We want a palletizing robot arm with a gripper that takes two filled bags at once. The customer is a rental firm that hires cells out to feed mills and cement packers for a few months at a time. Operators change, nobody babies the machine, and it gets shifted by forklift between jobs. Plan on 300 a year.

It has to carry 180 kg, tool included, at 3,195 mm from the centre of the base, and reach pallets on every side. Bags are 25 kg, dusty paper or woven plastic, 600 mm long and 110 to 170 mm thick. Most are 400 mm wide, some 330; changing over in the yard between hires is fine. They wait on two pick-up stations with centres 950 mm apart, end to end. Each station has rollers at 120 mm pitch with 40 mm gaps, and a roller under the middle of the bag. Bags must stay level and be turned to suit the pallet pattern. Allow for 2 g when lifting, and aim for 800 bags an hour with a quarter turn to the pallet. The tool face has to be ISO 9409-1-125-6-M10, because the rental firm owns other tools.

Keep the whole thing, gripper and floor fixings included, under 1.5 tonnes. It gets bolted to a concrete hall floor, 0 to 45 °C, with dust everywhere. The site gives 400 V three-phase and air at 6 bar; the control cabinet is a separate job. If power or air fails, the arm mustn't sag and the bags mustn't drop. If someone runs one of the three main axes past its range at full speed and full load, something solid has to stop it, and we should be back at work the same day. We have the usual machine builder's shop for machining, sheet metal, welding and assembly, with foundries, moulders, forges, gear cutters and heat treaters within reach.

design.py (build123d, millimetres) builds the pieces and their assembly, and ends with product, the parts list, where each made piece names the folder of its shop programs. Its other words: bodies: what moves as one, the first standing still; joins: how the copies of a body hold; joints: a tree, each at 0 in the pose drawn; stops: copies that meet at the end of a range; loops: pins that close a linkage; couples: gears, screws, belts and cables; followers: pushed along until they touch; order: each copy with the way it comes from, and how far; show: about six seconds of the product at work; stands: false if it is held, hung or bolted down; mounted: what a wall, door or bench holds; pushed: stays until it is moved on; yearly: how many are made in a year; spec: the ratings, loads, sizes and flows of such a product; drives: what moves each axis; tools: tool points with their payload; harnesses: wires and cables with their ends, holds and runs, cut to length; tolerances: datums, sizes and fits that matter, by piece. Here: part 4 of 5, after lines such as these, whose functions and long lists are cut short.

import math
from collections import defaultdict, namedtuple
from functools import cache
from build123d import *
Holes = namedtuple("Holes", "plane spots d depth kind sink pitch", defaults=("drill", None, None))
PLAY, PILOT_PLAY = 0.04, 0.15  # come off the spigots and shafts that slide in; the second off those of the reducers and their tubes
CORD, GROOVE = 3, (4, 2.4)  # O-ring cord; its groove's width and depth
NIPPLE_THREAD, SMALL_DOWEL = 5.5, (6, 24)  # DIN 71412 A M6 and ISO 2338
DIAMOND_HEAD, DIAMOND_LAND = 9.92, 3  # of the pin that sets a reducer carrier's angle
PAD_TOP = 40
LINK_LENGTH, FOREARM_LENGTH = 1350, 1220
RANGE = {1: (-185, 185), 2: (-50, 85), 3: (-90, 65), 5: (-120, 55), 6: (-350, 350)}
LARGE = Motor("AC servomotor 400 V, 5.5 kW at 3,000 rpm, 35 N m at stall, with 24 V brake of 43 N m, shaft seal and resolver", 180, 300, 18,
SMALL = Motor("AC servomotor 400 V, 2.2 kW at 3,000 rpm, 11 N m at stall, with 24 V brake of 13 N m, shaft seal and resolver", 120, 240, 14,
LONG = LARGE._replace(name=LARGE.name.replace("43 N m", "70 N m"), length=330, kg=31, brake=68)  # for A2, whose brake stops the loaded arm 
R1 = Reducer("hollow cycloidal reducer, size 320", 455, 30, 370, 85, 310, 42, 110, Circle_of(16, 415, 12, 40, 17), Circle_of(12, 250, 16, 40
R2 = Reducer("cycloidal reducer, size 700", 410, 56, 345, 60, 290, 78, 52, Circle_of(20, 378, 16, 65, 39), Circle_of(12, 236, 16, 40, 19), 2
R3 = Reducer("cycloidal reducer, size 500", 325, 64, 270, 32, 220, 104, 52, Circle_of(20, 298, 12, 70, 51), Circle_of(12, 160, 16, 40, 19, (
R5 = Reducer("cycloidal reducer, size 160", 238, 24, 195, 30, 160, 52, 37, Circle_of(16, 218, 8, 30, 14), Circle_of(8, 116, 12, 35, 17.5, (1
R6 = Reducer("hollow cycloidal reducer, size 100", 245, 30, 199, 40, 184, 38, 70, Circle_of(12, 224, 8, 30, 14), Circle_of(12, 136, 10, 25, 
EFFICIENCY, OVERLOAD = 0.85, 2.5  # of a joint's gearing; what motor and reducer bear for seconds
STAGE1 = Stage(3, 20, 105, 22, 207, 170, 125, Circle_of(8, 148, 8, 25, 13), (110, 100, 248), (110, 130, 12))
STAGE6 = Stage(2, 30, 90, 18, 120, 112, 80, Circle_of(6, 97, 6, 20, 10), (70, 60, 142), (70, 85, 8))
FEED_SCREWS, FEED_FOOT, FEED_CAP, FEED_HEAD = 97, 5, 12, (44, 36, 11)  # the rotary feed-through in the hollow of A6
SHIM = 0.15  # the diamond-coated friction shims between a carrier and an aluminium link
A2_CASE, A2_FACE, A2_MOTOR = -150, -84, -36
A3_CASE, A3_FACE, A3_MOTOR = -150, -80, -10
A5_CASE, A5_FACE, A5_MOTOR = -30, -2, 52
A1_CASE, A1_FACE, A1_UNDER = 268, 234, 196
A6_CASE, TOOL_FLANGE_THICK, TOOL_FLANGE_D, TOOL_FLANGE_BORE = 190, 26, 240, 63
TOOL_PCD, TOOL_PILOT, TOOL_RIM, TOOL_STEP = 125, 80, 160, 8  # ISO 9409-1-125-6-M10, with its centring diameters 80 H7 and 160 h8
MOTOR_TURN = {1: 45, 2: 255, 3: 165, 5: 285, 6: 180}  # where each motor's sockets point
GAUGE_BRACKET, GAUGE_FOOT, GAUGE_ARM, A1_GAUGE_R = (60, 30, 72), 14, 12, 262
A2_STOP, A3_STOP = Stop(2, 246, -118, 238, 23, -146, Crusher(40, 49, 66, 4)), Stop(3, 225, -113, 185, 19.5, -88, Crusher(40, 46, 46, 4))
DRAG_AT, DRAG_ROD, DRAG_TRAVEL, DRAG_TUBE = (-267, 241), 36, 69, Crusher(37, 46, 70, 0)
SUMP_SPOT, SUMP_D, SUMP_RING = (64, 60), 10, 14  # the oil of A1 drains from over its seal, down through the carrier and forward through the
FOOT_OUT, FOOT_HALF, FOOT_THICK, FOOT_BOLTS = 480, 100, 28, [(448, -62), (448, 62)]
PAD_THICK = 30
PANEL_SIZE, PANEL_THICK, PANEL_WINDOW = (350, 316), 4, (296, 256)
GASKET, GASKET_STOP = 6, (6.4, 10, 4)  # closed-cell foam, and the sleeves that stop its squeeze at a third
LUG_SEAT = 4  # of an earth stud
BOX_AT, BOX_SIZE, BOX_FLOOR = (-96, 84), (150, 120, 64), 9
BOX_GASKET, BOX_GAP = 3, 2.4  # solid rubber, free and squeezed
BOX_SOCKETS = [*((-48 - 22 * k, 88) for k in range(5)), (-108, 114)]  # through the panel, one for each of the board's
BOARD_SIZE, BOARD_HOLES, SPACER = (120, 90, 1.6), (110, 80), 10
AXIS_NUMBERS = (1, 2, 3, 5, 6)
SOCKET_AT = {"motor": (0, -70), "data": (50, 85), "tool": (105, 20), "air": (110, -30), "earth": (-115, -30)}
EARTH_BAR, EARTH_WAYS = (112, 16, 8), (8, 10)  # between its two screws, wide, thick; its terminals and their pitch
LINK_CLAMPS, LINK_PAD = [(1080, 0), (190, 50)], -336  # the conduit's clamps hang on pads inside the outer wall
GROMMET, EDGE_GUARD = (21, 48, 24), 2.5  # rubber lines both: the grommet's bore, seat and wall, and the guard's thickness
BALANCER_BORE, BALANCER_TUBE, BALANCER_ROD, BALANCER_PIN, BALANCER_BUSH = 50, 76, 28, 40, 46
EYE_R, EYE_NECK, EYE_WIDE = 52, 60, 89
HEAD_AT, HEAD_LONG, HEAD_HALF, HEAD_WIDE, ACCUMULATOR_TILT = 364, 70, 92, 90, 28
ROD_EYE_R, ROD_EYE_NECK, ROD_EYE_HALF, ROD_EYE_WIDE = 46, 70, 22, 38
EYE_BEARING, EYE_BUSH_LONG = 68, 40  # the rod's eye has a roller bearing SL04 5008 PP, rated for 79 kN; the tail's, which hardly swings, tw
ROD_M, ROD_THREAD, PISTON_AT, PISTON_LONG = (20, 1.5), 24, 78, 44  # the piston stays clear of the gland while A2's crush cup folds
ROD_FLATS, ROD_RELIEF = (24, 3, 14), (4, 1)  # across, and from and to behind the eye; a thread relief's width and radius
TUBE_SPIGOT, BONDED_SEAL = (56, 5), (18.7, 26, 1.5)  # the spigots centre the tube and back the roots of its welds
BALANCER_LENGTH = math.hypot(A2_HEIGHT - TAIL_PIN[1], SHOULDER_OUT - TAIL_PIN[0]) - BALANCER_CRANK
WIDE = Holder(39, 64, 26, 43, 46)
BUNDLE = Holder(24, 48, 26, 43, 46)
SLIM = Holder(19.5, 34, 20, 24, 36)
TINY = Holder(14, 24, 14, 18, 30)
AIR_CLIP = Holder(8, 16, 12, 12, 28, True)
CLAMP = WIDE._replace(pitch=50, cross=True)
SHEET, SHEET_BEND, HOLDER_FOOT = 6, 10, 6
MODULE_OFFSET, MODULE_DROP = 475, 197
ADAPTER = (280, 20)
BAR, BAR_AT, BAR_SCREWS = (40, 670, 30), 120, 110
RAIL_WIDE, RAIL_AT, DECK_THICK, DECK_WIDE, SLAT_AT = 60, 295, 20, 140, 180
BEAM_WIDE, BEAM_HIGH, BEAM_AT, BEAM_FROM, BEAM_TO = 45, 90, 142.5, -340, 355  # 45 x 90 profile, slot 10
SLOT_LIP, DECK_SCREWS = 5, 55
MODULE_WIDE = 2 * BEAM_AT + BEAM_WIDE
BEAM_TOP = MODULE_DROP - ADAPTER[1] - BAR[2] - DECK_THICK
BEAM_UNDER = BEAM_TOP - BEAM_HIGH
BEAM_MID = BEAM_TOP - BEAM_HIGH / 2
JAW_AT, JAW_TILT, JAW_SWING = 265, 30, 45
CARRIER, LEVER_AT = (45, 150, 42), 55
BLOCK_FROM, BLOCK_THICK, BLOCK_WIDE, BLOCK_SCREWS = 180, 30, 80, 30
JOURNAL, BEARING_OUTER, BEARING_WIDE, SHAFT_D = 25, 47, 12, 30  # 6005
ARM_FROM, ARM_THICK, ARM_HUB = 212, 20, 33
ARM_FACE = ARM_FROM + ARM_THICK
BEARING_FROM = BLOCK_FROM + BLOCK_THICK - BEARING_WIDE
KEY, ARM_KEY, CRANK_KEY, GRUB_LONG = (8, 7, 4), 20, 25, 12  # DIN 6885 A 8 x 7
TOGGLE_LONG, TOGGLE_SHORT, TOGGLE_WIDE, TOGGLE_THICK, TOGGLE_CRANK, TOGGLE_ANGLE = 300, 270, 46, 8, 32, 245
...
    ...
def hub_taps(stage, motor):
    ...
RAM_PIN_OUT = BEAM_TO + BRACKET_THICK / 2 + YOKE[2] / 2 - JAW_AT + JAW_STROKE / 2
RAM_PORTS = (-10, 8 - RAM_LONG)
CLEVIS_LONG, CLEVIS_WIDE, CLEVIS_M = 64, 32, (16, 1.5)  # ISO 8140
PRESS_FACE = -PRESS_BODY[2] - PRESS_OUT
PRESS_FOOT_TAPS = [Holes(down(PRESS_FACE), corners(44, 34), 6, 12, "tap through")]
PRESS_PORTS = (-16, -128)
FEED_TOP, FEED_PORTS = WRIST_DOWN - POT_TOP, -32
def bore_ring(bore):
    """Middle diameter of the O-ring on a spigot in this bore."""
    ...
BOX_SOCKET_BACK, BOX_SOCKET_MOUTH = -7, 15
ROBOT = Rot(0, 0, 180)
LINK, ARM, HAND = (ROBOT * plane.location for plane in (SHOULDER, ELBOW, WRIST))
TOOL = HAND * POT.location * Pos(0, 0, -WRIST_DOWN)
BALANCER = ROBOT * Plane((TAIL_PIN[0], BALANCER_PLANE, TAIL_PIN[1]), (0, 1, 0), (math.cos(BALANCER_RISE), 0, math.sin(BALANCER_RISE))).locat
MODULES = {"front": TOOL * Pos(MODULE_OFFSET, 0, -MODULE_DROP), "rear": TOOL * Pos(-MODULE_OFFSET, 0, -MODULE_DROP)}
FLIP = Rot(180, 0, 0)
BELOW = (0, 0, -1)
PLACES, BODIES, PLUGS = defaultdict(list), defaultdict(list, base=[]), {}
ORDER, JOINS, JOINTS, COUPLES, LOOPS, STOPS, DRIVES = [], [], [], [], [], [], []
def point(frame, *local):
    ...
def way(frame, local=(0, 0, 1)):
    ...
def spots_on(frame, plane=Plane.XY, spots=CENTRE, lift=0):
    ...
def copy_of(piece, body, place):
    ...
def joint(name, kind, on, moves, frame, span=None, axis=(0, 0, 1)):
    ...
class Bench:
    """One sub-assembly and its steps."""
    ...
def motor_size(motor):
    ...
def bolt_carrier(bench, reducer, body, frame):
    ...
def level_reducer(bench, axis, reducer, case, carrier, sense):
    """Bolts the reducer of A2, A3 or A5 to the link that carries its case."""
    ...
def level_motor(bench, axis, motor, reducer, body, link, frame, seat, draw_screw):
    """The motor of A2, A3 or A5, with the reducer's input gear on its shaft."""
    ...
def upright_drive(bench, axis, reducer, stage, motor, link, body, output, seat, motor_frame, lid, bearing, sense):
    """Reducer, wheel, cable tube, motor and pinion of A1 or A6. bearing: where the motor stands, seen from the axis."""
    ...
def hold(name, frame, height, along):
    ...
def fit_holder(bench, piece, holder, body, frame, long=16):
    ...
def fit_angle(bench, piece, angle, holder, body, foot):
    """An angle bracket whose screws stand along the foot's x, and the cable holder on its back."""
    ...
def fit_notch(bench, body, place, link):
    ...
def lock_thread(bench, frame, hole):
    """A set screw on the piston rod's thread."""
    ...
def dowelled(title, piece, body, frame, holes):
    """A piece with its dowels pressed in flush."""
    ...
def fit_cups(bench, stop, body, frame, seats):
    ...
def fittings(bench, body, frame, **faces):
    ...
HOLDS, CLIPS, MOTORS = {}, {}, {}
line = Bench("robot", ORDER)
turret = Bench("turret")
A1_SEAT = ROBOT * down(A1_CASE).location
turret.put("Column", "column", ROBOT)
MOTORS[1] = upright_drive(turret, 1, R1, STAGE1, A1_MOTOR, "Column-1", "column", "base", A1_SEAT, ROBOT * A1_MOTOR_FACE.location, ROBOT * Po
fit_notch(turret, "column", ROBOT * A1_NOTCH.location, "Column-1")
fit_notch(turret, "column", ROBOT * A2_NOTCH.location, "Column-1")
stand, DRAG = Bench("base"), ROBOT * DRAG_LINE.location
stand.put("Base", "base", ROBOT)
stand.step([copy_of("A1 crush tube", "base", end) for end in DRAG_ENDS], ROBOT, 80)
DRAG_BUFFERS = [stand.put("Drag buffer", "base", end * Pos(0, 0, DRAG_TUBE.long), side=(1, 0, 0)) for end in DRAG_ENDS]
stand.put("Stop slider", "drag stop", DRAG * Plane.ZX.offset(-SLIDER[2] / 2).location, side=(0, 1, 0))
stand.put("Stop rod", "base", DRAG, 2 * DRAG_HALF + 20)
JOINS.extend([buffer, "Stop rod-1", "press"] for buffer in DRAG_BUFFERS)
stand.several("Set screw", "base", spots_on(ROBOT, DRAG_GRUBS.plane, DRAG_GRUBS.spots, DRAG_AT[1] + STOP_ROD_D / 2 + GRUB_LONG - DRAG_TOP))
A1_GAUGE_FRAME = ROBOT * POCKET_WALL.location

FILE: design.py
gauge_bench = dowelled("A1 gauge", "Gauge bracket", "base", A1_GAUGE_FRAME, GAUGE_BRACKET_FOOT[1])
fittings(gauge_bench, "base", A1_GAUGE_FRAME, Mastering_cartridge=[A1_GAUGE])
stand.take(gauge_bench, A1_GAUGE_FRAME, 200)
stand.screws(6, 25, "base", ROBOT, BASE_FRONT[0], GAUGE_FOOT)
fittings(stand, "base", ROBOT, Oil_plug=[SUMP_PLUG])
joint("drag stop", "slide", "base", "drag stop", DRAG, (-DRAG_TRAVEL, DRAG_TRAVEL))
STOPS.extend({"joint": "drag stop", "at": at, "between": ["Stop slider-1", buffer]} for at, buffer in zip((-DRAG_TRAVEL, DRAG_TRAVEL), DRAG_BUFFERS))
turret.put("Drain O-ring", "base", ROBOT * Pos(*SUMP_SPOT, A1_CASE - R1.rise + GROOVE[1] / 2), side=BELOW)
turret.take(stand, ROBOT, 200, BELOW)
bolt_carrier(turret, R1, "base", A1_SEAT)
fittings(turret, "base", ROBOT, Earth_stud=[BASE_EARTH])
HOLDS["base"] = fit_holder(turret, "Bundle holder", BUNDLE, "base", ROBOT * BASE_HOLDER.location)
HOLDS["riser"] = fit_angle(turret, "Riser bracket", RISER, "Bundle holder", "column", ROBOT * RISER_FOOT.location)
BASE_AIR_HOLD = fit_holder(turret, "Air hose clip", AIR_CLIP, "base", ROBOT * BASE_CLIP.location)
AIR_SWIVEL = PLACES["Riser bracket"][0] * RISER_SWIVEL.plane.location
turret.put("Air swivel", "column", AIR_SWIVEL, 30)
turret.screws(6, 12, "column", AIR_SWIVEL, holder_holes(Plane.XY, AIR_CLIP), HOLDER_FOOT)
turret.put("Outrigger", "column", ROBOT * OUTRIGGER_FACE.location, 30)
turret.screws(6, 16, "column", ROBOT, COLUMN_TOP[-1], SHEET)
HOLDS["tail"], HOLDS["column"] = (fit_holder(turret, piece, WIDE, "column", ROBOT * OUTRIGGER_FACE.location * seat.location, 12) for piece, seat in zip(("Dark conduit holder", "Conduit holder"), OUTRIGGER_HOLDERS))
fittings(turret, "column", ROBOT, Oil_plug=[A1_FILLER], Taper_plug=[A1_DRAIN])
fit_cups(turret, A2_STOP, "column", ROBOT, A2_BUFFERS)
line.several("Floor pad", "base", [ROBOT * foot.location for foot in FEET])
line.several("Pad seat", "base", [ROBOT * foot.offset(PAD_THICK).location for foot in FEET])
line.take(turret, ROBOT, 100)
for piece, lift in (("Washer M24", 0), ("Bolt M24x70", 4)):
    line.several(piece, "base", [at for foot in FEET for at in spots_on(ROBOT, foot, FOOT_BOLTS, PAD_TOP + FOOT_THICK + lift)], 80)

# ---- Link arm with the reducers of A2 and A3
link = Bench("link arm")
A2_SEAT, A3_SEAT, A3_OUTPUT = LINK * Pos(0, 0, A2_CASE), LINK * Pos(LINK_LENGTH, 0, A3_CASE), ARM * Pos(0, 0, A3_CASE)
link.put("Link arm", "link arm", LINK)
level_reducer(link, 2, R2, ("link arm", A2_SEAT), ("column", A2_SEAT), -1)
level_reducer(link, 3, R3, ("link arm", A3_SEAT), ("forearm", A3_OUTPUT), 1)
fittings(link, "link arm", LINK, Oil_plug=LINK_FILLERS, Taper_plug=A3_FILLERS, Earth_stud=[LINK_EARTH], Mastering_cartridge=[A2_GAUGE])
fit_cups(link, A3_STOP, "link arm", LINK, A3_BUFFERS)
fit_notch(link, "link arm", LINK * A3_NOTCH.location, "Link arm-1")
link.put("Core plug", "link arm", LINK * LINK_PLUG_FACE.location, press="Link arm-1")
for name, spot, holes in zip(("upper clamp", "lower clamp"), LINK_CLAMPS, LINK_CLAMP_HOLES):
    place = LINK * up(LINK_PAD, spot, -90).location
    HOLDS[name] = hold(link.put("Conduit clamp", "link arm", place, spot[0] + 100, (0, -1, 0)), place, CLAMP.height, (0, 1, 0))
    link.screws(6, 20, "link arm", LINK, holes)
HOLDS["foot"] = fit_holder(link, "Dark conduit holder", WIDE, "link arm", LINK * FOOT_HOLDER.location, 12)
RAMP_FRAME = LINK * TOP_HOLDER.location * Pos(RAMP_KNEE, 0, 0)
link.put("Elbow ramp", "link arm", RAMP_FRAME)
link.screws(6, 16, "link arm", LINK, RAMP_FOOT, SHEET)
HOLDS["top"] = fit_holder(link, "Dark conduit holder", WIDE, "link arm", RAMP_FRAME * RAMP_SEAT.location, 12)
line.take(link, LINK, 200, BELOW)
bolt_carrier(line, R2, "column", A2_SEAT)
MOTORS[2] = level_motor(line, 2, LONG, R2, "column", "Column-1", ROBOT * A2_MOTOR_FACE.location, A2_SEAT, 120)

# ---- Forearm with the reducer of A5
forearm = Bench("forearm")
A5_SEAT, A5_OUTPUT = HAND * Pos(0, 0, A5_CASE), HAND * up(A5_CASE, turn=MOTOR_TURN[5]).location
forearm.put("Forearm", "forearm", ARM)
level_reducer(forearm, 5, R5, ("forearm", A5_SEAT), ("wrist", A5_OUTPUT), 1)
fittings(forearm, "forearm", ARM, Oil_plug=A5_FILLERS, Mastering_cartridge=[A3_GAUGE, A5_GAUGE])
forearm.put("Orange core plug", "forearm", ARM * FOREARM_PLUG_FACE.location, press="Forearm-1")
GROMMET_FRAME = ARM * GROMMET_FACE.location
HOLDS["elbow"] = hold(forearm.put("Split grommet", "forearm", GROMMET_FRAME, press="Forearm-1"), GROMMET_FRAME, -GROMMET[2] / 2, BELOW)
forearm.put("Edge guard", "forearm", ARM, side=BELOW, snap="Forearm-1")
HOLDS["ring"] = fit_angle(forearm, "Ring bracket", RING_BRACKET, "Conduit holder", "forearm", ARM * RING_FOOT.location)
HOLDS["clip 1"], HOLDS["clip 2"] = (fit_holder(forearm, "Conduit clip", SLIM, "forearm", ARM * face.location) for face in CLIP_FACES)
line.take(forearm, ARM, 200)
bolt_carrier(line, R3, "forearm", A3_OUTPUT)
MOTORS[3] = level_motor(line, 3, LARGE, R3, "forearm", "Forearm-1", ARM * A3_MOTOR_FACE.location, A3_SEAT, 120)

# ---- Wrist
wrist = Bench("wrist")
A6_SEAT = HAND * down(-A6_CASE, on=POT).location
wrist.put("Wrist housing", "wrist", HAND)
MOTORS[6] = upright_drive(wrist, 6, R6, STAGE6, SMALL, "Wrist housing-1", "wrist", "gripper", A6_SEAT, HAND * A6_MOTOR_FACE.location, HAND * POT_LID.location, 90, -1)
wrist.put("Tool flange", "gripper", TOOL, side=BELOW)
bolt_carrier(wrist, R6, "gripper", A6_SEAT)
fittings(wrist, "wrist", HAND, Oil_plug=A6_FILLERS)
fit_notch(wrist, "wrist", HAND * A5_NOTCH.location, "Wrist housing-1")
fit_notch(wrist, "gripper", TOOL * A6_NOTCH.location, "Tool flange-1")
GAUGE_FRAME = HAND * GAUGE_BLOCK_FACE.location
wrist.put("Gauge block", "wrist", GAUGE_FRAME)
wrist.screws(6, 50, "wrist", GAUGE_FRAME, GAUGE_BLOCK_HOLES[0])
fittings(wrist, "wrist", GAUGE_FRAME, Mastering_cartridge=[A6_GAUGE])
HOLDS["wrist"] = fit_holder(wrist, "Conduit clip", SLIM, "wrist", HAND * WRIST_HOLDER.location)
line.take(wrist, HAND, 260)
bolt_carrier(line, R5, "wrist", A5_OUTPUT)
MOTORS[5] = level_motor(line, 5, SMALL, R5, "wrist", "Wrist housing-1", HAND * A5_MOTOR_FACE.location, A5_SEAT, 60)

# 180 kg at full reach ask 10.2 kN m at A2 (the counterbalance takes 4.9 of them), 4.0 kN m at A3 and 0.6 at A5
AMPS = {}
for axis, on, moves, frame, speed, motor, reducer, stage in (
        (1, "base", "column", ROBOT * Pos(0, 0, A1_CASE), 105, LARGE, R1, STAGE1), (2, "column", "link arm", A2_SEAT, 107, LARGE, R2, None),
        (3, "link arm", "forearm", A3_SEAT, 114, LARGE, R3, None), (5, "forearm", "wrist", A5_SEAT, 173, SMALL, R5, None),
        (6, "wrist", "gripper", A6_SEAT * FLIP, 242, SMALL, R6, STAGE6)):
    geared = motor.torque * reducer.ratio * (stage.wheel / stage.pinion if stage else 1) * EFFICIENCY
    rated = int(min(geared, reducer.torque))
    AMPS[axis] = round(motor.amps * rated / geared, 1)
    joint(f"A{axis}", "hinge", on, moves, frame, RANGE[axis])
    DRIVES.append({"joint": f"A{axis}", "by": list(MOTORS[axis]), "rated": rated, "peak": OVERLOAD * rated, "speed": speed, "brake": True})

# ---- Counterbalance: eye, tube and head are MAG-welded in a jig, with the 10 mm bevels filled; then the bores are honed in line
barrel_bench, rod_bench, gland_bench = Bench("counterbalance"), Bench("piston and rod"), Bench("gland")
HEAD_FRAME, ROD_FRAME = BALANCER * Pos(0, 0, HEAD_AT), BALANCER * Pos(0, 0, BALANCER_LENGTH - ROD_EYE_NECK - ROD_LONG)
GLAND_FRAME = HEAD_FRAME * Pos(0, 0, HEAD_LONG)
TAIL_EYE = BALANCER * Plane((EYE_WIDE / 2, 0, 0), (0, 0, 1), (-1, 0, 0)).location
ROD_EYE = BALANCER * Plane((ROD_EYE_WIDE / 2, 0, BALANCER_LENGTH), BELOW, (-1, 0, 0)).location
barrel_bench.put("Cylinder tube", "balancer", BALANCER * Pos(0, 0, EYE_NECK))
barrel_bench.put("Cylinder eye", "balancer", TAIL_EYE, side=(-1, 0, 0), weld="Cylinder tube-1")
barrel_bench.put("Cylinder head", "balancer", HEAD_FRAME, weld="Cylinder tube-1")
barrel_bench.put("Eye bush", "balancer", TAIL_EYE, side=BELOW, press="Cylinder eye-1")
barrel_bench.put("Eye bush", "balancer", TAIL_EYE * Pos(0, 0, EYE_WIDE - EYE_BUSH_LONG), press="Cylinder eye-1")
rod_bench.put("Piston rod", "balancer rod", ROD_FRAME)
rod_bench.put("Piston", "balancer rod", ROD_FRAME * FLIP)
lock_thread(rod_bench, ROD_FRAME * FLIP, PISTON_GRUB)
rod_bench.put("Piston seal", "balancer rod", ROD_FRAME * FLIP * Pos(0, 0, PISTON_LONG / 2))
barrel_bench.take(rod_bench, BALANCER, 400)
gland_bench.put("Rod gland", "balancer", GLAND_FRAME)
gland_bench.put("Bore O-ring", "balancer", GLAND_FRAME * Pos(0, 0, GLAND_GROOVES[0]), side=BELOW)
gland_bench.put("Rod seal", "balancer", GLAND_FRAME * Pos(0, 0, GLAND_GROOVES[1]))
barrel_bench.take(gland_bench, BALANCER, 200)
barrel_bench.screws(10, 35, "balancer", HEAD_FRAME, HEAD_FRONT[0], GLAND_FLANGE)
boot_bench, BOOT_FRAME = Bench("boot"), GLAND_FRAME * Pos(0, 0, GLAND_FLANGE)
boot_bench.put("Rod boot", "balancer", BOOT_FRAME, press="Rod gland-1")
boot_bench.put("Boot band", "balancer", BOOT_FRAME * Pos(0, 0, 4), 30, BELOW, clamp="Rod boot-1")
barrel_bench.take(boot_bench, BALANCER, 140)
eye_bench = Bench("rod eye")
eye_bench.put("Rod eye", "balancer rod", ROD_EYE)
eye_bench.step([copy_of("Eye bearing outer ring", "balancer rod", ROD_EYE * Pos(0, 0, 0.5)), copy_of("Eye bearing inner ring", "link arm", ROD_EYE)], ROD_EYE, 60)
JOINS.append(["Eye bearing outer ring-1", "Rod eye-1", "press"])
barrel_bench.take(eye_bench, BALANCER, 60)
lock_thread(barrel_bench, ROD_EYE, ROD_EYE_GRUB)
fittings(barrel_bench, "balancer rod", ROD_EYE, Grease_nipple=[ROD_EYE_GREASE[0].plane])
fittings(barrel_bench, "balancer", TAIL_EYE, Grease_nipple=[EYE_GREASE[0].plane])
fittings(barrel_bench, "balancer", HEAD_FRAME, Bonded_seal=PORTS, Accumulator=[port.offset(BONDED_SEAL[2]) for port in PORTS], Filling_coupling=PASSAGES[:1], Pressure_gauge=PASSAGES[1:], Bursting_plug=[BURST_PORT])
fittings(barrel_bench, "balancer", BALANCER * Pos(0, 0, EYE_NECK), Breather=[TUBE_VENT[0].plane])
TAIL_FRAME = ROBOT * TAIL_PIN_FACE.location
line.put("Thrust washer", "column", TAIL_FRAME)
line.take(barrel_bench, BALANCER, 150, BELOW)
line.put("Tail pin", "column", TAIL_FRAME, 220)
line.several("Screw M16x65", "column", [ROBOT * TAIL_SCREW_FACE.location], 240)
line.put("Crank pin", "link arm", LINK * EAR.location, 200)
line.screws(6, 20, "link arm", LINK * EAR.location, CRANK_PIN_HOLES[0])
joint("balancer", "hinge", "column", "balancer", BALANCER, axis=(1, 0, 0))
joint("balancer rod", "slide", "balancer", "balancer rod", GLAND_FRAME, (0, 255))
LOOPS.append({"between": ["balancer rod", "link arm"], "at": point(BALANCER, 0, 0, BALANCER_LENGTH), "axis": way(LINK)})


# ---- Gripper
def jaw_frame(side):
    """z along the jaw shaft and x toward its keys. side: the module's frame, turned half round for the second jaw."""
    return side * Pos(0, JAW_AT, 0) * Rot(JAW_TILT, 0, 0) * Plane.YZ.location


def shaft_stack(frame, end, start, thick):
    """A flat piece on the shaft, start from the middle toward that end."""
    return frame * Pos(0, 0, start if end > 0 else -start - thick)


def build_jaw(jaw, side, driven):
    bench, frame = Bench(jaw), jaw_frame(side)
    shaft = bench.put("Jaw shaft", jaw, frame)
    key_frame = lambda at, d: frame * Plane((d / 2 - KEY[2], 0, at), (0, 0, 1), (1, 0, 0)).location
    if driven:
        bench.put("Crank key", jaw, key_frame(0, SHAFT_D), press=shaft)
        crank = frame * Pos(0, 0, -CRANK_THICK / 2)
        bench.put("Jaw crank", jaw, crank, 280)
        bench.put("Set screw", jaw, crank * CRANK_GRUB[0].plane.offset(GRUB_LONG + (SHAFT_D - PLAY) / 2 - CRANK_HUB).location)
    for end in (1, -1):
        outward = (0, 0, end)
        block = bench.put("Bearing block", "gripper", side * Plane((end * BLOCK_FROM, JAW_AT, 0), (0, end, 0), (end, 0, 0)).location, 90)
        at = shaft_stack(frame, end, BEARING_FROM, BEARING_WIDE)
        inner, outer = bench.step([copy_of("Jaw bearing inner ring", jaw, at), copy_of("Jaw bearing outer ring", "gripper", at)], at, 70, outward)
        JOINS.extend([[inner, shaft, "press"], [outer, block, "press"]])
        bench.put("Support ring", jaw, shaft_stack(frame, end, ARM_FROM - 2, 2), 60, outward)
        bench.put("Arm key", jaw, key_frame(end * KEY_AT, JOURNAL), press=shaft)
        arm = shaft_stack(frame, end, ARM_FROM, ARM_THICK)
        bench.put("Swing arm", jaw, arm, 60, outward, clamp=shaft)
        bench.screws(8, 35, jaw, arm, ARM_PINCH)
    plate = frame * Plane((PLATE_OUT - PLATE[2], 0, 0), (0, 0, 1), (1, 0, 0)).location
    bench.put("Jaw plate", jaw, plate, 30, BELOW)
    bench.screws(8, 20, jaw, plate, Holes(down(0), [(x, -y) for x in ARM_LINES for y in PLATE_SCREWS], 8, 0))
    fingers = bench.step([copy_of("Finger", jaw, frame * Pos(0, 0, x)) for x in FINGER_LINES], plate, 30, BELOW)
    bench.screws(6, 25, jaw, plate, Holes(up(PLATE[2]), [(x, y) for x in FINGER_LINES for y in FINGER_SCREWS], 6, 0))
    for mouth in FINGER_ENDS:
        caps = bench.several("Finger cap", jaw, [frame * Pos(0, 0, x) * mouth.location for x in FINGER_LINES], 15)
        JOINS.extend([cap, finger, "press"] for cap, finger in zip(caps, fingers))
    return bench


def fit_clip(bench, body, pin_frame, grip, pin):
    bench.put("Pin clip", body, pin_frame * Pos(0, 0, 0.02 - grip - CLIP_GROOVE[1]), 30, (-1, 0, 0), snap=pin)

def fit_toggle(bench, name, module, jaws):
    """The links that keep the jaws in step, on the module's front end."""
    end, links = module * Plane.YZ.location, Bench(f"{name} toggle")
    out, low = polar(TOGGLE_CRANK, TOGGLE_ANGLE + JAW_TILT, (JAW_AT, 0))
    rise = math.degrees(math.acos(out / TOGGLE_LONG))
    apex = end * Pos(0, polar(TOGGLE_LONG, rise, (0, low))[1], ARM_FACE + PIVOT_WASHER[2])
    guide = end * Pos(0, GUIDE_FROM, MODULE_WIDE / 2)
    bench.take(dowelled(f"{name} guide", "Roller guide", "gripper", guide, GUIDE_DOWELS), guide, 60)
    bench.screws(8, 25, "gripper", guide, GUIDE_HOLES[0])
    bodies = [f"{name} inner link", f"{name} outer link"]
    pin = apex * down(-ROLLER_STACK).location
    pin_name = links.put("Roller pin", bodies[0], pin)
    for piece, z in (("Guide roller", -ROLLER_STACK), ("Roller spacer", ROLLER[2] - ROLLER_STACK), ("Guide roller", -ROLLER[2])):
        links.put(piece, bodies[0], apex * Pos(0, 0, z), 80)
    studs = [end * Pos(side * out, low, ARM_FACE) for side in (1, -1)]
    heads = [stud * Pos(0, 0, PIVOT_LONG + PIVOT_WASHER[2]) for stud in studs]
    for k, (jaw, body, stud) in enumerate(zip(jaws, bodies, studs)):
        place = stud * up(PIVOT_WASHER[2] + (k + 0.5) * LINK_ROOM - TOGGLE_THICK / 2, turn=(180 - rise, rise)[k]).location
        bushed = Bench(body)
        eye_of = bushed.put("Toggle link", body, place)
        bushed.put("Toggle bush", body, place * Pos(TOGGLE_LONG, 0, 0), press=eye_of)
        links.take(bushed, place, 60)
        joint(body, "hinge", jaw, body, place * Pos(0, 0, TOGGLE_THICK / 2))
    fit_clip(links, bodies[0], pin, ROLLER_GRIP, pin_name)
    fittings(links, bodies[0], pin, Grease_nipple=[ROLLER_GREASE[0].plane])
    bench.put("Pivot washer", jaws[0], studs[0])
    bench.put("Link pivot", jaws[1], studs[1])
    bench.take(links, end, 80)
    bench.put("Link pivot", jaws[0], heads[0] * FLIP, side=BELOW)
    bench.put("Pivot washer", jaws[1], studs[1] * Pos(0, 0, PIVOT_LONG))
    for jaw, head in zip(jaws, heads):
        bench.put("Screw M10x45", jaw, head)
    LOOPS.append({"between": ["gripper", bodies[0]], "type": "slot", "at": point(apex, 0, 0, -ROLLER[2] / 2), "axis": way(end), "along": way(module)})
    LOOPS.append({"between": bodies, "at": point(apex, 0, 0, 1.5 * LINK_ROOM), "axis": way(end)})


def ram_frame(module):
    """The jaw cylinder's front face; its rod points inward and its ports along the arm."""
    return module * Plane((0, BEAM_TO + BRACKET_THICK / 2 + YOKE[2] / 2, BEAM_MID), (1, 0, 0), (0, -1, 0)).location


def valve_frame(module):
    return module * Plane((0, BEAM_FROM - END_PLATE_THICK, BEAM_MID), (1, 0, 0), (0, -1, 0)).location


def slot_nut_seats():
    """On the beams' tops for deck, slats and rails; on their sides for the carriers and the roller guide."""
    tops = [Plane((x, y, BEAM_TOP), (0, 1, 0), (0, 0, 1)) for at in (DECK_SCREWS, SLAT_AT, RAIL_AT) for x, y in corners(2 * BEAM_AT, 2 * at)]
    sides = [Plane((x, y, BEAM_MID - BEAM_WIDE / 2), (0, 1, 0), (x, 0, 0)) for step, _ in CARRIER_CLAMPS[0].spots for x, y in corners(MODULE_WIDE, 2 * (JAW_AT + step))]
    return tops + sides + [Plane((MODULE_WIDE / 2, *spot), (0, 1, 0), (1, 0, 0)) for spot in corners(GUIDE_SCREWS, BEAM_WIDE, (0, BEAM_MID))]


def build_module(name, module):
    bench, ram = Bench(f"{name} module"), Bench(f"{name} jaw cylinder")
    lead, trail, barrel_body, rod_body, press = (f"{name} {part}" for part in ("driven jaw", "following jaw", "cylinder", "cylinder rod", "hold-down"))
    sides, levers = (module, module * Rot(0, 0, 180)), []
    deck = module * Pos(0, 0, BEAM_TOP)
    bench.put("Deck plate", "gripper", deck)
    bench.step([copy_of("Beam", "gripper", module * Plane((x, BEAM_FROM, BEAM_MID), (-1, 0, 0), (0, 1, 0)).location) for x in (BEAM_AT, -BEAM_AT)], module, 30, BELOW)
    bench.step([copy_of("Slot nut", "gripper", module * seat.location) for seat in slot_nut_seats()], module, 700, (0, -1, 0))
    bench.screws(8, 20, "gripper", deck, DECK_HOLES[0]._replace(spots=DECK_HOLES[0].spots[:4]))
    for side in sides:
        slat = side * Pos(0, SLAT_AT, BEAM_TOP)
        bench.put("Deck slat", "gripper", slat)
        bench.screws(8, 20, "gripper", slat, SLAT_HOLES[0])
    CLIPS[name] = {clip: fit_holder(bench, "Hose clip", TINY, "gripper", deck * down(0, (HOSES_AT, y), 90).location) for clip, y in (("near", -SLAT_AT), ("far", SLAT_AT))}
    press_parts = bench.step([copy_of("Press cylinder", "gripper", deck), copy_of("Press slide", press, deck)], deck, 120, BELOW)
    bench.screws(8, 20, "gripper", deck, DECK_HOLES[0]._replace(spots=PRESS_SCREWS))
    bench.put("Hold-down plate", press, deck * up(PRESS_FACE - PRESS_SHEET, turn=90).location, side=BELOW)
    bench.screws(6, 12, press, deck, PRESS_FOOT_TAPS[0], PRESS_SHEET)
    for jaw, side in zip((lead, trail), sides):
        unit = build_jaw(jaw, side, jaw == lead)
        carriers = [side * up(BEAM_UNDER, (end * (BLOCK_FROM + BLOCK_THICK / 2), JAW_AT), 90 - 90 * end).location for end in (1, -1)]
        for end, carrier in zip((1, -1), carriers):
            face = carrier * CARRIER_CLAMPS[0].plane.location
            bench.put("Block carrier", "gripper", carrier, side=(1, 0, 0))
            bench.several("Screw M8x55", "gripper", [face, face * Pos(-end * LEVER_AT, 0, 0)], 70)
            levers.append(face * up(0, (end * LEVER_AT, 0), 90 - 50 * end).location)
        bench.take(unit, side, 150, (0, 0.35, -1))
        for carrier in carriers:
            bench.screws(8, 40, "gripper", carrier, CARRIER_HOLES[0])
    fit_toggle(bench, name, module, (lead, trail))
    front = ram_frame(module)
    ram.put("Trunnion yoke", barrel_body, front)
    ram_parts = ram.step([copy_of("Jaw cylinder", barrel_body, front), copy_of("Jaw cylinder rod", rod_body, front)], front, 150, BELOW)
    ram.screws(8, 30, barrel_body, front, YOKE_HOLES[0])
    clevis = front * Pos(0, 0, RAM_PIN_OUT)
    ram.put("Thin nut M16", rod_body, clevis * Pos(0, 0, -CLEVIS_LONG - 8))
    ram.put("Clevis", rod_body, clevis)
    for end in (1, -1):
        bracket = module * Plane((end * BEAM_AT, BEAM_TO, BEAM_MID), (end, 0, 0), (0, 1, 0)).location
        name_of_bracket = bench.put("Trunnion bracket", "gripper", bracket)
        bench.screws(12, 40, "gripper", bracket, BRACKET_HOLES[0])
        bench.put("Trunnion bush", "gripper", bracket * BRACKET_EYE[0].plane.offset(-BEAM_WIDE).location, side=BELOW, press=name_of_bracket)
    bench.take(ram, front, 200, BELOW)
    trunnions = front * Pos(0, 0, YOKE[2] / 2)
    for holes in YOKE_TAPS:
        bench.put("Trunnion screw", barrel_body, front * holes.plane.location, 80)
    for place in levers:
        bench.put("Clamp lever", "gripper", place, 70)
    pin = clevis * Plane.YZ.offset(CLEVIS_WIDE / 2).location
    fit_clip(bench, rod_body, pin, CLEVIS_WIDE + 0.2, bench.put("Clevis pin", rod_body, pin, 45))
    valve = valve_frame(module)
    bench.put("End plate", "gripper", valve * Pos(0, 0, -END_PLATE_THICK))
    bench.screws(12, 30, "gripper", valve, Holes(Plane.XY, corners(2 * BEAM_AT, BEAM_WIDE), 12, 0))
    bench.put("Valve block", "gripper", valve)
    bench.screws(6, 20, "gripper", valve, Holes(Plane.XY, VALVE_SCREWS, 6, 0), 12)

    joint(lead, "hinge", "gripper", lead, jaw_frame(sides[0]), (-JAW_SWING, 0))
    joint(trail, "hinge", "gripper", trail, jaw_frame(sides[1]), (-JAW_SWING, 0))
    joint(barrel_body, "hinge", "gripper", barrel_body, trunnions, axis=(1, 0, 0))
    joint(f"{name} grip", "slide", barrel_body, rod_body, front, (0, round(JAW_STROKE, 1)), BELOW)
    joint(press, "slide", "gripper", press, deck * Pos(0, 0, -PRESS_BODY[2]), (0, PRESS_STROKE), BELOW)
    LOOPS.append({"between": [rod_body, lead], "at": point(clevis, 0, 0, 0), "axis": way(module, (1, 0, 0))})
    for slide, parts, stroke, newtons, speed in ((f"{name} grip", ram_parts, round(JAW_STROKE, 1), 1680, 130), (press, press_parts, PRESS_STROKE, 158, 300)):
        DRIVES.append({"joint": slide, "by": parts, "rated": newtons, "peak": newtons, "speed": speed})
        STOPS.extend({"joint": slide, "at": at, "between": parts[::-1]} for at in (0, stroke))
    return bench


gripper = Bench("gripper")
RAILS = [TOOL * Pos(0, y, BEAM_TOP - MODULE_DROP) for y in (RAIL_AT, -RAIL_AT)]
BARS = [TOOL * Pos(x, 0, -ADAPTER[1] - BAR[2]) for x in (BAR_AT, -BAR_AT)]
ADAPTER_FRAME, JUNCTION = TOOL * Pos(0, 0, -ADAPTER[1]), RAILS[1] * Pos(0, 0, DECK_THICK)
gripper.put("Adapter plate", "gripper", ADAPTER_FRAME)
gripper.put("Dowel", "gripper", TOOL * Pos(*TOOL_DOWEL[0], -11), press="Adapter plate-1")
gripper.step([copy_of("Cross bar", "gripper", at) for at in BARS], TOOL, 40, BELOW)
gripper.screws(10, 35, "gripper", ADAPTER_FRAME, ADAPTER_TOP[0])
gripper.step([copy_of("Frame rail", "gripper", at) for at in RAILS], TOOL, 40, BELOW)
for at in BARS:
    gripper.screws(12, 35, "gripper", at, BAR_HOLES[1])
for name, module in MODULES.items():
    gripper.take(build_module(name, module), module, 60, BELOW)
for at in RAILS:
    gripper.screws(8, 20, "gripper", at, RAIL_HOLES[0])
gripper.put("Tool junction", "gripper", JUNCTION)
gripper.screws(6, 16, "gripper", JUNCTION, Holes(Plane.XY, JUNCTION_SCREWS, 6, 0), 4)
line.take(gripper, TOOL, 60, BELOW)
line.screws(10, 35, "gripper", ADAPTER_FRAME, Holes(down(0), ring(6, TOOL_PCD), 10, 0))
line.step([copy_of("Feed-through stator", "wrist", TOOL), copy_of("Feed-through rotor", "gripper", TOOL)], TOOL, 220)
line.screws(4, 10, "wrist", HAND, FEED_TAPS, FEED_FOOT)

# ---- Connector panel with the resolver box
panel, box = Bench("connector panel"), Bench("resolver box")
PANEL_FRAME = ROBOT * PANEL.offset(GASKET_STOP[2]).location
SOCKETS = {name: PANEL_FRAME * Pos(*at, PANEL_THICK) for name, at in SOCKET_AT.items()}
BOX_FRAME = PANEL_FRAME * down(PANEL_THICK + BOX_GAP + BOX_SIZE[2], BOX_AT).location
BOARD_FRAME = BOX_FRAME * Pos(0, 0, BOX_FLOOR + SPACER)
box.put("Resolver box", "base", BOX_FRAME)
box.several("Board spacer", "base", spots_on(BOX_FRAME, up(BOX_FLOOR), corners(*BOARD_HOLES)))
box.put("Resolver board", "base", BOARD_FRAME)
box.screws(3, 6, "base", BOARD_FRAME, Holes(Plane.XY, corners(*BOARD_HOLES), 3, 0), BOARD_SIZE[2])
panel.put("Connector panel", "base", PANEL_FRAME)
ENTRIES = [(panel.put("Resolver socket" if k < len(AXIS_NUMBERS) else "Board socket", "base", place := PANEL_FRAME * down(0, spot).location), place) for k, spot in enumerate(BOX_SOCKETS)]
panel.put("Box gasket", "base", PANEL_FRAME * Pos(*BOX_AT, PANEL_THICK + (BOX_GAP - BOX_GASKET) / 2))
panel.take(box, PANEL_FRAME, 40)
panel.screws(4, 70, "base", BOX_FRAME, Holes(down(0), BOX_SCREWS, 4, 0))
for name, piece in (("motor", "Motor socket"), ("data", "Data socket"), ("tool", "Tool socket")):
    panel.put(piece, "base", SOCKETS[name])
    m, long, spots = SOCKET_SCREWS[name]
    panel.screws(m, long, "base", SOCKETS[name], Holes(Plane.XY, spots, m, 0), 4)
panel.put("Air bulkhead", "base", SOCKETS["air"])
panel.put("Thin nut M16", "base", SOCKETS["air"] * down(-PANEL_THICK).location)
# The panel is left bare under the earth bar
EARTH_FRAME = SOCKETS["earth"] * down(-PANEL_THICK, turn=90).location
panel.put("Earth bar", "base", EARTH_FRAME)
panel.screws(6, 12, "base", PANEL_FRAME, EARTH_BAR_TAP, EARTH_BAR[2])
panel.several("Screw M8x20", "base", [SOCKETS["earth"]])
EARTH_NUT = panel.put("Nut M8", "base", EARTH_FRAME * Pos(0, 0, EARTH_BAR[2]))
line.put("Panel gasket", "base", ROBOT * PANEL.offset((GASKET_STOP[2] - GASKET) / 2).location)
line.several("Gasket stop", "base", spots_on(ROBOT, PANEL, PANEL_SCREWS))
line.take(panel, PANEL_FRAME, 60)
line.screws(6, 20, "base", ROBOT, BASE_REAR[0], GASKET_STOP[2] + PANEL_THICK)


# ======== Wiring. The cabinet holds the servo amplifiers, the brake outputs, the fuses and the two-channel stop circuit with the fence's gate switch ========
# 400 V 3~, motor socket: one amplifier a motor; A1 15 A and A3 19 A on 4 mm2, A2 25 A on 6 mm2, A5 and A6 7.5 A on 1.5 mm2; 2.5 times as much for seconds
# PE, the leading contact on the motor socket's frame: to the earth bar on the panel, and from there to each motor, which earths its link, and to studs on base and link arm
# 24 V, motor socket: one brake output a motor, 2 A for A2 and 1 A for the others, on 0.5 mm2, insulated for 600 V like the phases beside it; a stop takes off the torque and this supply, and the brakes close
# 24 V 0.4 A, data socket: the resolver board (fuse F1), which reads the five resolvers and thermistors and reports by RS-485
# 24 V 0.5 A, tool socket, fused at 2 A, with CAN: through the feed-through of A6 to both valve blocks, which read the jaw cylinders' switches; air at 6 bar, 8 mm hose

def resolver_nets(axis):
    return "EXC_P", "EXC_N", f"SIN{axis}_P", f"SIN{axis}_N", f"COS{axis}_P", f"COS{axis}_N", f"TEMP{axis}", "GND"


DATA_NETS = ("+24V", "GND", "RS485_A", "RS485_B", "GND", "GND")
# Four-pole M8 and M12 plugs, to IEC 60947-5-2 and CiA 303-1: 1 is the supply, 3 is 0 V, 2 and 4 are the signals
LINK_NETS = ("+24V", "RS485_A", "GND", "RS485_B")
TOOL_NETS = ("TOOL_24V", "CAN_H", "TOOL_0V", "CAN_L")
SWITCH_NETS = ("TOOL_24V", "JAWS_OPEN", "TOOL_0V", "JAWS_SHUT")
# M23 power plugs, 5 + PE: the earth contact stands in the place of pin 3, leads, and is bonded to the shell
PHASE_PINS, BRAKE_PINS = (1, 2, 6), (4, 5)
CORE_COLOURS = {4: ("brown", "white", "blue", "black"), 8: ("white", "brown", "green", "yellow", "grey", "pink", "blue", "red")}  # IEC 60947-5-2 and DIN 47100
MOTOR_WIRE = {1: 4, 2: 6, 3: 4, 5: 1.5, 6: 1.5}
TRUNK, BRANCH, SLEEVE = "grey conduit 29", "grey sleeve", "sleeve"


def terminal(on, by, frame, at, out, **more):
    return {"on": on, "by": by, "at": point(frame, *at), "out": way(frame, out), **more}


def breakout(frame, at, along):
    return {"at": point(frame, *at), "along": way(frame, along)}


def run(start, long, stop, frame=None, *led, cover=None):
    return {"via": [start, long, *(point(frame, *spot) for spot in led), stop], **({"cover": cover} if cover else {})}


def cable(size, start, stop, nets, amps):
    return {"kind": f"{len(nets)}x{size} screened twisted-pair PTFE robot cable", "from": start, "to": stop, "cores": [[net, str(k + 1), str(k + 1), CORE_COLOURS[len(nets)][k], amps] for k, net in enumerate(nets)]}


def hose(d, start, stop):
    return {"kind": f"black PU hose {d}x{d - 2}", "d": d, "from": start, "to": stop}


def round_socket(name, pins):
    return terminal("Connector panel-1", f"M23 {pins}", SOCKETS[name], (0, 0, -14), BELOW, drawn=f"{name.title()} socket-1")


def box_socket(k, pins, **more):
    return terminal(ENTRIES[k][0], f"M12 {pins}", ENTRIES[k][1], (0, 0, BOX_SOCKET_MOUTH), (0, 0, 1), **more)


def earth_lug(copy, frame, out):
    return terminal(f"Earth stud-{copy}", "ring M6", frame, (0, 0, LUG_SEAT), out, row=way(frame))


def swivel_port(side):
    return terminal("Air swivel-1", "fitting", AIR_SWIVEL, (0, side * AIR_SWIVEL_PORT, AIR_SWIVEL_OUT), (0, side, 0))


def robot_harness():
    ends = {"motor": terminal("Connector panel-1", "heavy-duty 36", SOCKETS["motor"], (0, 0, -18), BELOW, drawn="Motor socket-1", amps=40),
            "earth": terminal("Earth bar-1", "ferrule", EARTH_FRAME, (0, EARTH_BAR[0] / 2, EARTH_BAR[2]), (0, 0, 1), row=way(EARTH_FRAME, (0, 1, 0)), pitch=EARTH_WAYS[1]),
            "base earth": earth_lug(1, ROBOT * BASE_EARTH.location, (-1, 0, 0)), "arm earth": earth_lug(2, LINK * LINK_EARTH.location, (1, 0, 0)),
            "tool": round_socket("tool", 9), "air": swivel_port(1),
            **{end: terminal("Feed-through stator-1", by, TOOL, (x, 10, FEED_TOP + FEED_CAP), (0, 0, 1)) for end, by, x in (("tool in", "M8 4", 11), ("air in", "fitting", -11))}}
    wires = [["PE", f"earth.{pin}", far, f"{size} mm2 PTFE flex 600 V green-yellow"] for pin, (far, size) in enumerate((("motor.PE", 6), ("base earth.1", 6), ("arm earth.1", 4)), len(AXIS_NUMBERS) + 1)]
    cables = [cable(0.34, "tool", "tool in", TOOL_NETS, 0.5), hose(8, "air", "air in")]
    for k, axis in enumerate(AXIS_NUMBERS):
        for name, by, (socket, place) in zip(("power", "resolver"), ("M23 6", "M17 8"), PLUGS[axis]):
            ends[f"A{axis} {name}"] = terminal(socket, by, place, (SOCKET_REACH, 0, SOCKET_RISE), (1, 0, 0), keyed="by the length of its branch")
        ends[f"X{axis}"] = box_socket(k, 8, keyed="numbered sleeves")
        size, amps = f"{MOTOR_WIRE[axis]} mm2 PTFE flex 600 V", AMPS[axis]
        ends[f"A{axis} power"]["mm2"] = 6  # 2 mm contacts for 30 A
        wires += [[f"{phase}{axis}", f"motor.{n}", f"A{axis} power.{pin}", f"{size} {colour}", amps]
                  for n, (phase, pin, colour) in enumerate(zip("UVW", PHASE_PINS, ("brown", "black", "grey")), 3 * k + 1)]
        wires += [[net, f"motor.{n}", f"A{axis} power.{pin}", f"0.5 mm2 PTFE flex 600 V {colour}", 2 if axis == 2 else 1]
                  for n, (net, pin, colour) in enumerate(zip((f"BRAKE{axis}", "BRAKE_0V"), BRAKE_PINS, ("red", "blue")), 3 * len(AXIS_NUMBERS) + 2 * k + 1)]
        wires.append(["PE", f"earth.{k + 1}", f"A{axis} power.PE", f"{size} green-yellow"])
        cables.append(cable(0.14, f"X{axis}", f"A{axis} resolver", resolver_nets(axis), 0.03))
    holds = {**HOLDS, "fan": breakout(ROBOT, (-385, 55, 175), (0.7, -0.45, -0.55)), "fork": breakout(ROBOT, (-420, 10, 110), (1, 0, 0))}
    runs = [run("motor", 170, "fork", cover=SLEEVE), run("fork", 180, "base", cover=SLEEVE), run("earth", 190, "fork", cover=SLEEVE), run("fork", 185, "base earth"), run("foot", 110, "arm earth"), run("tool", 365, "base"),
            run("air", 480, "tail", ROBOT, (-40, 10, 690), (-55, -70, 670), (-45, -135, 580), (-110, -165, 495)),
            *(run(f"X{axis}", long, "fan") for axis, long in zip(AXIS_NUMBERS, (145, 145, 150, 155, 165))), run("fan", 170, "base", cover=SLEEVE),
            run("base", 870, "riser", ROBOT, (-80, 0, 66), (0, 0, 137), (0, 0, 450), cover=SLEEVE),
            run("riser", 150, "A1 power", cover=SLEEVE), run("riser", 140, "A1 resolver"),
            run("riser", 335, "A2 power", ROBOT, (50, 20, 775), (150, 25, 700), cover=SLEEVE), run("riser", 355, "A2 resolver", ROBOT, (50, 40, 775), (150, 70, 725)),
            run("riser", 615, "tail", ROBOT, (0, -70, 800), (-15, -150, 640), (-110, -165, 495), cover=SLEEVE),
            run("tail", 500, "column", ROBOT, (-300, -175, 490), (-350, -255, 490), (-280, -345, 490), cover=TRUNK),
            run("column", 670, "foot", ROBOT, (146, -345, 470), (265, -300, 570), cover=TRUNK),
            run("foot", 217, "lower clamp", cover=TRUNK), run("lower clamp", 893, "upper clamp", cover=TRUNK), run("upper clamp", 295, "top", cover=SLEEVE),
            run("top", 570, "ring", ARM, (60, -100, -430), (190, -140, -380), cover=TRUNK),
            run("ring", 152, "elbow", cover=SLEEVE),
            run("elbow", 515, "A3 power", ARM, (150, -110, 50), (0, -108, 60), (-40, -105, 100), cover=SLEEVE), run("elbow", 555, "A3 resolver", ARM, (150, -90, 55), (10, -105, 70), (-20, -110, 110)),
            run("elbow", 410, "clip 1", ARM, (300, -60, 45), (360, -45, -30), (430, -45, -100), cover=BRANCH),
            run("clip 1", 580, "clip 2", cover=BRANCH),
            run("clip 2", 450, "wrist", HAND, (20, -10, -170), cover=BRANCH),
            run("wrist", 430, "A5 power", HAND, (280, 20, 0), (180, -60, 60), cover=SLEEVE), run("wrist", 500, "A5 resolver", HAND, (280, 20, 0), (180, -60, 60)),
            run("wrist", 175, "A6 power", cover=SLEEVE), run("wrist", 240, "A6 resolver"), run("wrist", 215, "tool in"), run("wrist", 215, "air in")]
    return {"name": "Robot harness", "after": "Panel gasket-1", "ends": ends, "holds": holds, "runs": runs, "wires": wires, "cables": cables}


def base_air_line():
    ends = {"panel": terminal("Air bulkhead-1", "fitting", SOCKETS["air"], (0, 0, -22), BELOW), "swivel": swivel_port(-1)}
    return {"name": "Base air line", "after": "Panel gasket-1", "ends": ends, "holds": {"clip": BASE_AIR_HOLD},
            "runs": [run("panel", 540, "clip"), run("clip", 450, "swivel", ROBOT, (-20, 0, 240))], "cables": [hose(8, "panel", "swivel")]}


def data_lead():
    return {"name": "Data lead", "after": EARTH_NUT, "ends": {"data": round_socket("data", 12), "box": box_socket(-1, 4)},
            "runs": [run("data", 240, "box")], "cables": [cable(0.25, "data", "box", LINK_NETS, 0.4)]}


def box_leads():
    """Inside the sealed box, from each socket to the board."""
    for k, (nets, on_board, amps) in enumerate([*((resolver_nets(axis), resolver_nets(axis), 0.03) for axis in AXIS_NUMBERS), (LINK_NETS, DATA_NETS, 0.4)]):
        ends = {"socket": terminal(ENTRIES[k][0], "lead", ENTRIES[k][1], (0, 0, BOX_SOCKET_BACK), BELOW, pitch=1.3), "board": {"board": "Resolver board-1", "ref": f"J{k + 1}", "keyed": "by the length of its leads"}}
        yield {"name": f"Box lead {k + 1}", "after": "Box gasket-1", "ends": ends, "runs": [run("socket", 85, "board")],
               "wires": [[net, f"socket.{pin}", f"board.{on_board.index(net) + 1}", f"AWG26 PTFE {colour}", amps] for pin, (net, colour) in enumerate(zip(nets, CORE_COLOURS[len(nets)]), 1)]}


def tool_lines():
    """From the feed-through to the junction, between the cross bars."""
    return [{"name": f"Tool {title} line", "runs": [run("rotor", long, "junction")], "cables": [line_of],
             "ends": {"rotor": terminal("Feed-through rotor-1", by, TOOL, (x, -FEED_HEAD[1] / 2, FEED_PORTS), (0, -1, 0)), "junction": terminal("Tool junction-1", by, JUNCTION, (3 * x, 25, 18), (0, 1, 0))}}
            for title, by, x, long, line_of in (("air", "fitting", -9, 255, hose(8, "rotor", "junction")), ("bus", "M8 4", 9, 192, cable(0.34, "rotor", "junction", TOOL_NETS, 0.5)))]


def module_lines(k, name, module):
    """The supply of a module's valve block, and the hoses from there to its cylinders."""
    side, valve, block, ram, deck = (1, -1)[k], valve_frame(module), f"Valve block-{k + 1}", ram_frame(module), module * Pos(0, 0, BEAM_TOP)
    lines = []
    for title, by, out, high, long, line_of in (("air", "fitting", 10, -12, 500, hose(8, "junction", "valve")), ("bus", "M8 4", 30, 10, 435, cable(0.25, "junction", "valve", TOOL_NETS, 0.25))):
        ends = {"junction": terminal("Tool junction-1", by, JUNCTION, (side * out, -25, 18), (0, -1, 0)), "valve": terminal(block, by, valve, (side * (15 - VALVE[0] / 2), high, 22), (-side, 0, 0))}
        lines.append({"name": f"{name.title()} {title} line", "ends": ends, "runs": [run("junction", long, "valve")], "cables": [line_of]})
    users = {"shut": terminal(f"Jaw cylinder-{k + 1}", "fitting", ram, (RAM_D / 2 + 8, 0, RAM_PORTS[0]), (1, 0, 0)), "open": terminal(f"Jaw cylinder-{k + 1}", "fitting", ram, (RAM_D / 2 + 8, 0, RAM_PORTS[1]), (1, 0, 0)),
             "press": terminal(f"Press cylinder-{k + 1}", "fitting", deck, (0, -PRESS_BODY[1] / 2 - 10, PRESS_PORTS[0]), (0, -1, 0)), "lift": terminal(f"Press cylinder-{k + 1}", "fitting", deck, (0, -PRESS_BODY[1] / 2 - 10, PRESS_PORTS[1]), (0, -1, 0)),
             "switches": terminal(f"Jaw cylinder-{k + 1}", "lead", ram, (RAM_D / 2, 0, -RAM_LONG / 2), (1, 0, 0))}
    ports = {f"{user} port": terminal(block, "M8 4" if user == "switches" else "fitting", valve, (*spot, 0), BELOW) for user, spot in zip(users, ring(5, 34))}
    runs = [*(run(port, long, "near") for port, long in zip(ports, (190, 200, 210, 205, 165))), run("near", 170, "press"), run("near", 220, "lift"), run("near", 365, "far", cover="ties"),
            *(run("far", long, user, module, (80, 360, 25)) for user, long in (("shut", 310), ("open", 375), ("switches", 315)))]
    cables = [*(hose(6, f"{user} port", user) for user in list(users)[:4]), cable(0.14, "switches port", "switches", SWITCH_NETS, 0.05)]
    return [*lines, {"name": f"{name.title()} hoses", "ends": {**ports, **users}, "holds": CLIPS[name], "runs": runs, "cables": cables}]


HARNESSES = [robot_harness(), base_air_line(), data_lead(), *box_leads(), *tool_lines(), *(harness for k, module in enumerate(MODULES.items()) for harness in module_lines(k, *module))]


# ======== The pieces ========

def threads(*features):
    return [{"male": False, "d": f.d, "pitch": pitch_of(f), "from": point(f.plane.location, *spot, 0), "to": point(f.plane.location, *spot, -f.depth)}
            for group in features for f in group if isinstance(f, Holes) and f.kind.startswith("tap") for spot in f.spots]


def thread(male, d, pitch, z0, z1):
    return [{"male": male, "d": d, "pitch": pitch, "from": [0, 0, z0], "to": [0, 0, z1]}]


def ring_name(middle):
    return f"ORING {middle - CORD:g}x{CORD}"


def made(name, material, finish, tapped_holes=()):
    PIECES[name] = {"folder": name.lower().replace(" ", "_").replace("-", "_"), "material": material, "finish": finish, **({"threads": tapped_holes} if tapped_holes else {})}


def bought(name, what, material=None, finish=None, grams=None, tapped_holes=None):
    PIECES[name] = {key: value for key, value in dict(bought=what, material=material, finish=finish, grams=grams, threads=tapped_holes).items() if value}


PIECES = {}
ORANGE, BLACK, GREY, PALE, CHARCOAL = "#e2582b paint", "#2a2a2c paint", "#45484a paint", "#e4e4e0 paint", "#303032 paint"
IRON, A356, S235, S355, ALU, GEAR_STEEL, TOUGH = "ductile iron", "aluminium A356", "mild steel S235", "structural steel S355", "aluminium 6061-T6", "case-hardening steel 16MnCr5", "alloy steel 42CrMo4"
made("Floor pad", S235, BLACK, threads(PAD_HOLES))
made("Pad seat", S235, BLACK)
made("Base", IRON, BLACK, threads(BASE_UNDER, BASE_REAR, BASE_FRONT, BASE_SUMP, [DRAG_GRUBS]))
made("Stop rod", TOUGH, "blackened steel")
made("Stop slider", TOUGH, "blackened steel")
made("Gauge bracket", S355, BLACK, threads(GAUGE_BRACKET_SEAT))
made("Gauge block", ALU, "aluminium", threads(GAUGE_BLOCK_HOLES))
made("Mastering notch", TOUGH, "blackened steel")

made("Column", IRON, ORANGE, threads(COLUMN_UNDER, COLUMN_TOP, COLUMN_FILLER, COLUMN_BACK, COLUMN_FRONT, COLUMN_SIDE))
made("Link arm", IRON, ORANGE, threads(LINK_INNER, LINK_OUTER, LINK_SIDE))
# The foundry delivers both aluminium castings in T6: 12 h at 540 C, quenched, and 4 h at 155 C, for a yield of 180 MPa
made("Forearm", A356, ORANGE, threads(FOREARM_BACK, FOREARM_FRONT, FOREARM_GAUGE))
made("Wrist housing", A356, ORANGE, threads(WRIST_FRONT, WRIST_UNDER, WRIST_TOP))
made("Connector panel", S235, BLACK, threads(PANEL_TAPS))
made("Panel gasket", "foam", "black rubber")
made("Box gasket", "rubber NBR", "black rubber")
made("Resolver box", ALU, PALE, threads(BOX_HOLES))
made("Resolver board", "FR4", "green plastic")
for name in ("A1", "A6"):
    made(f"{name} pinion", GEAR_STEEL, "steel")
    made(f"{name} wheel", GEAR_STEEL, "steel")
    made(f"{name} cable tube", "steel C45", "blackened steel")
made("Tool flange", TOUGH, "blackened steel", threads(TOOL_FLANGE_HOLES))
made("Cylinder tube", S355, GREY, threads(TUBE_VENT))
made("Cylinder eye", S355, GREY, threads(EYE_GREASE))
made("Cylinder head", S355, GREY, threads(HEAD_FRONT, HEAD_PORTS, HEAD_PASSAGES, BURST_HOLES))
made("Rod gland", IRON, GREY)
made("Piston rod", TOUGH, "chrome", thread(True, *ROD_M, -ROD_RELIEF[0], -ROD_THREAD) + thread(True, *ROD_M, ROD_LONG + ROD_RELIEF[0], ROD_LONG + ROD_THREAD))
made("Piston", IRON, "steel", threads(PISTON_THREAD, [PISTON_GRUB]))
made("Rod eye", TOUGH, GREY, threads(ROD_EYE_THREAD, [ROD_EYE_GRUB], ROD_EYE_GREASE))
made("Tail pin", TOUGH, "blackened steel", threads(TAIL_PIN_THREAD))
made("Crank pin", TOUGH, ORANGE)
made("Riser bracket", S355, "zinc steel", threads(angle_taps(RISER), [RISER_SWIVEL]))
made("Ring bracket", S355, "zinc steel", threads(angle_taps(RING_BRACKET)))
made("Elbow ramp", S355, GREY, threads(RAMP_TAPS))
made("Outrigger", S355, "zinc steel", threads(OUTRIGGER_TAPS))
made("Adapter plate", ALU, "aluminium")
made("Cross bar", ALU, CHARCOAL, threads(BAR_HOLES))
made("Frame rail", S355, CHARCOAL, threads(RAIL_HOLES))
made("Deck plate", ALU, CHARCOAL)
made("Deck slat", ALU, CHARCOAL, threads(SLAT_HOLES))
made("Beam", "aluminium 6063-T6", "aluminium", threads(BEAM_TAPS))
made("Block carrier", ALU, CHARCOAL)
made("Bearing block", ALU, "aluminium", threads(BLOCK_TAPS))
made("End plate", ALU, "aluminium", threads(END_PLATE_TAPS))
made("Trunnion bracket", ALU, CHARCOAL)
made("Trunnion yoke", ALU, "aluminium", threads(YOKE_TAPS))
made("Hold-down plate", "aluminium 5052-H32", GREY)
made("Jaw shaft", "steel C45", "zinc steel")
made("Swing arm", ALU, CHARCOAL, threads(ARM_TAPS, ARM_CLAMP, TOGGLE_TAP))
made("Toggle link", S355, BLACK)
made("Roller guide", TOUGH, "zinc steel")
made("Roller pin", TOUGH, "blackened steel")
made("Link pivot", "phosphor bronze", "bronze")
made("Jaw crank", S355, BLACK, threads(CRANK_GRUB))
made("Jaw plate", ALU, CHARCOAL)
made("Finger", "stainless steel 304", "polished stainless steel", threads(FINGER_TAPS))
for name in ("A1 crush tube", "A2 crush cup", "A3 crush cup"):
    made(name, S235, "blackened steel")

for size, motor in (("Large", LARGE), ("Long", LONG), ("Small", SMALL)):
    for part, share, material, finish in (("housing", 0.22, "aluminium", BLACK), ("stator", 0.38, "steel", "copper"), ("rotor", 0.24, "steel", "steel"), ("brake", 0.11, "steel", "zinc steel"), ("resolver", 0.01, "steel", "steel"),
                                          ("bearing", 0.013, "steel", "steel"), ("power socket", 0.008, "zinc", BLACK), ("resolver socket", 0.006, "zinc", BLACK)):
        bought(f"{size} motor {part}", motor.name, material, finish, round(1000 * motor.kg * share), threads(shaft_thread(motor)) if part == "rotor" else None)
for axis, reducer, hub in ((1, R1, hub_taps(STAGE1, LARGE)), (2, R2, []), (3, R3, []), (5, R5, []), (6, R6, hub_taps(STAGE6, SMALL))):
    gear = 0.04 if hub else (0.45 if reducer is R5 else 1) / reducer.kg
    for part, share, finish, holes in (("case", 0.36, BLACK if hub else ORANGE, []), ("carrier", 0.58 - gear, "blackened steel", carrier_taps(reducer)), ("input gear", gear, "steel", hub), ("bearing", 0.029, "steel", []), ("seal", 0.002, "black rubber", [])):
        bought(f"A{axis} reducer {part}", f"{reducer.name}, {reducer.ratio}:1", "rubber FKM" if part == "seal" else "hardened steel", finish, round(1000 * reducer.kg * share), threads(holes))
    bought(f"A{axis} case O-ring", ring_name(bore_ring(reducer.spigot)), "rubber NBR")
    bought(f"A{axis} carrier O-ring", ring_name(face_ring(reducer)), "rubber NBR")
for axis, reducer, motor in ((1, R1, LARGE), (6, R6, SMALL)):
    bought(f"A{axis} tube O-ring", ring_name(bore_ring(reducer.bore + 4)), "rubber NBR")
    bought(f"{motor_size(motor)} flange O-ring", ring_name(flange_ring(motor)), "rubber NBR")
for seal in (LARGE.seal, SMALL.seal, STAGE1.seal, STAGE6.seal):
    bought(f"Shaft seal {seal[0]}", "radial shaft seal DIN 3760 {} x {} x {}".format(*seal), "rubber FKM", "black rubber", seal[1] // 2)
# Screws are of class 12.9 in the joints and 10.9 elsewhere, washers of 300 HV. All threads but those of plugs and earth studs get threadlocker
# On the T6 castings the M16 are tightened to 65 kN and the M12 to 42 kN: 139 and 136 MPa under the washers.
# With 30% of that lost, the shims hold 21.8 kN m at A3 and 6.8 at A5, 1.8 times the drives' peaks
for name in [name for name in PLACES if name.startswith("Screw ")]:
    bought(name, "ISO4762 " + name.split()[1], finish="blackened steel")
for axis, screws in ((3, R3.carrier_screws), (5, R5.carrier_screws)):
    bought(f"A{axis} friction shim", f"diamond-coated friction shim {SHIM} for {screws.count} x M{screws.m} on {screws.pcd}, friction 0.5 or more", "steel", "nickel", round(screws.pcd / 12))
bought("Bore O-ring", ring_name(bore_ring(BALANCER_BORE)), "rubber NBR")
bought("Drain O-ring", ring_name(SUMP_RING), "rubber NBR")
bought("Piston seal", "polyurethane U-cup 50 x 40 x 7.3, 400 bar", "TPU", "blue plastic", 5)
bought("Rod seal", "polyurethane U-cup 28 x 36 x 5.8, 400 bar", "TPU", "blue plastic", 3)
bought("Bolt M24x70", "ISO4017 M24x70", finish="blackened steel")
for m in (12, 16, 24):
    bought(f"Washer M{m}", f"ISO7089 M{m}", finish="blackened steel")
bought("Nut M8", "ISO4032 M8")
bought("Thin nut M16", "ISO4035 M16x1.5")
bought("Dowel", "ISO2338 10x20")
bought("Diamond pin", f"straight locating pin 10 m6 x 20 with a diamond head of {DIAMOND_HEAD}", "hardened steel", "steel", 10)
bought("Small dowel", "ISO2338 {}x{}".format(*SMALL_DOWEL))
bought("Pin clip", "DIN6799 12")
bought("Jaw bearing inner ring", "BEARING 6005")
bought("Jaw bearing outer ring", "BEARING 6005")
bought("End washer", "shaft end washer 10.5 x 38 x 3", "steel", "zinc steel", 25)
bought("Sealing washer", "sealing washer for socket screws M10, 10.2 x 16 x 1.5, hardened steel with FKM lip", "hardened steel", "zinc steel", 1.5)
bought("Support ring", "support ring DIN 988 25 x 32 x 2", "steel", "steel", 5)
bought("Pivot washer", "washer DIN 7349 10.5 x 25 x 4", "steel", "zinc steel", 13)
bought("Roller spacer", "spacer sleeve 15.2 x 22 x 14", "steel", "zinc steel", 22)
bought("Set screw", f"ISO4026 M6x{GRUB_LONG}", finish="blackened steel")
bought("Slot nut", "T-slot nut M8 for slot 10, with spring ball", "steel", "zinc steel", 20, thread(False, 8, 1.25, -0.7, -11.2))
bought("Arm key", f"parallel key DIN 6885 A 8 x 7 x {ARM_KEY}", "steel", "steel", 8)
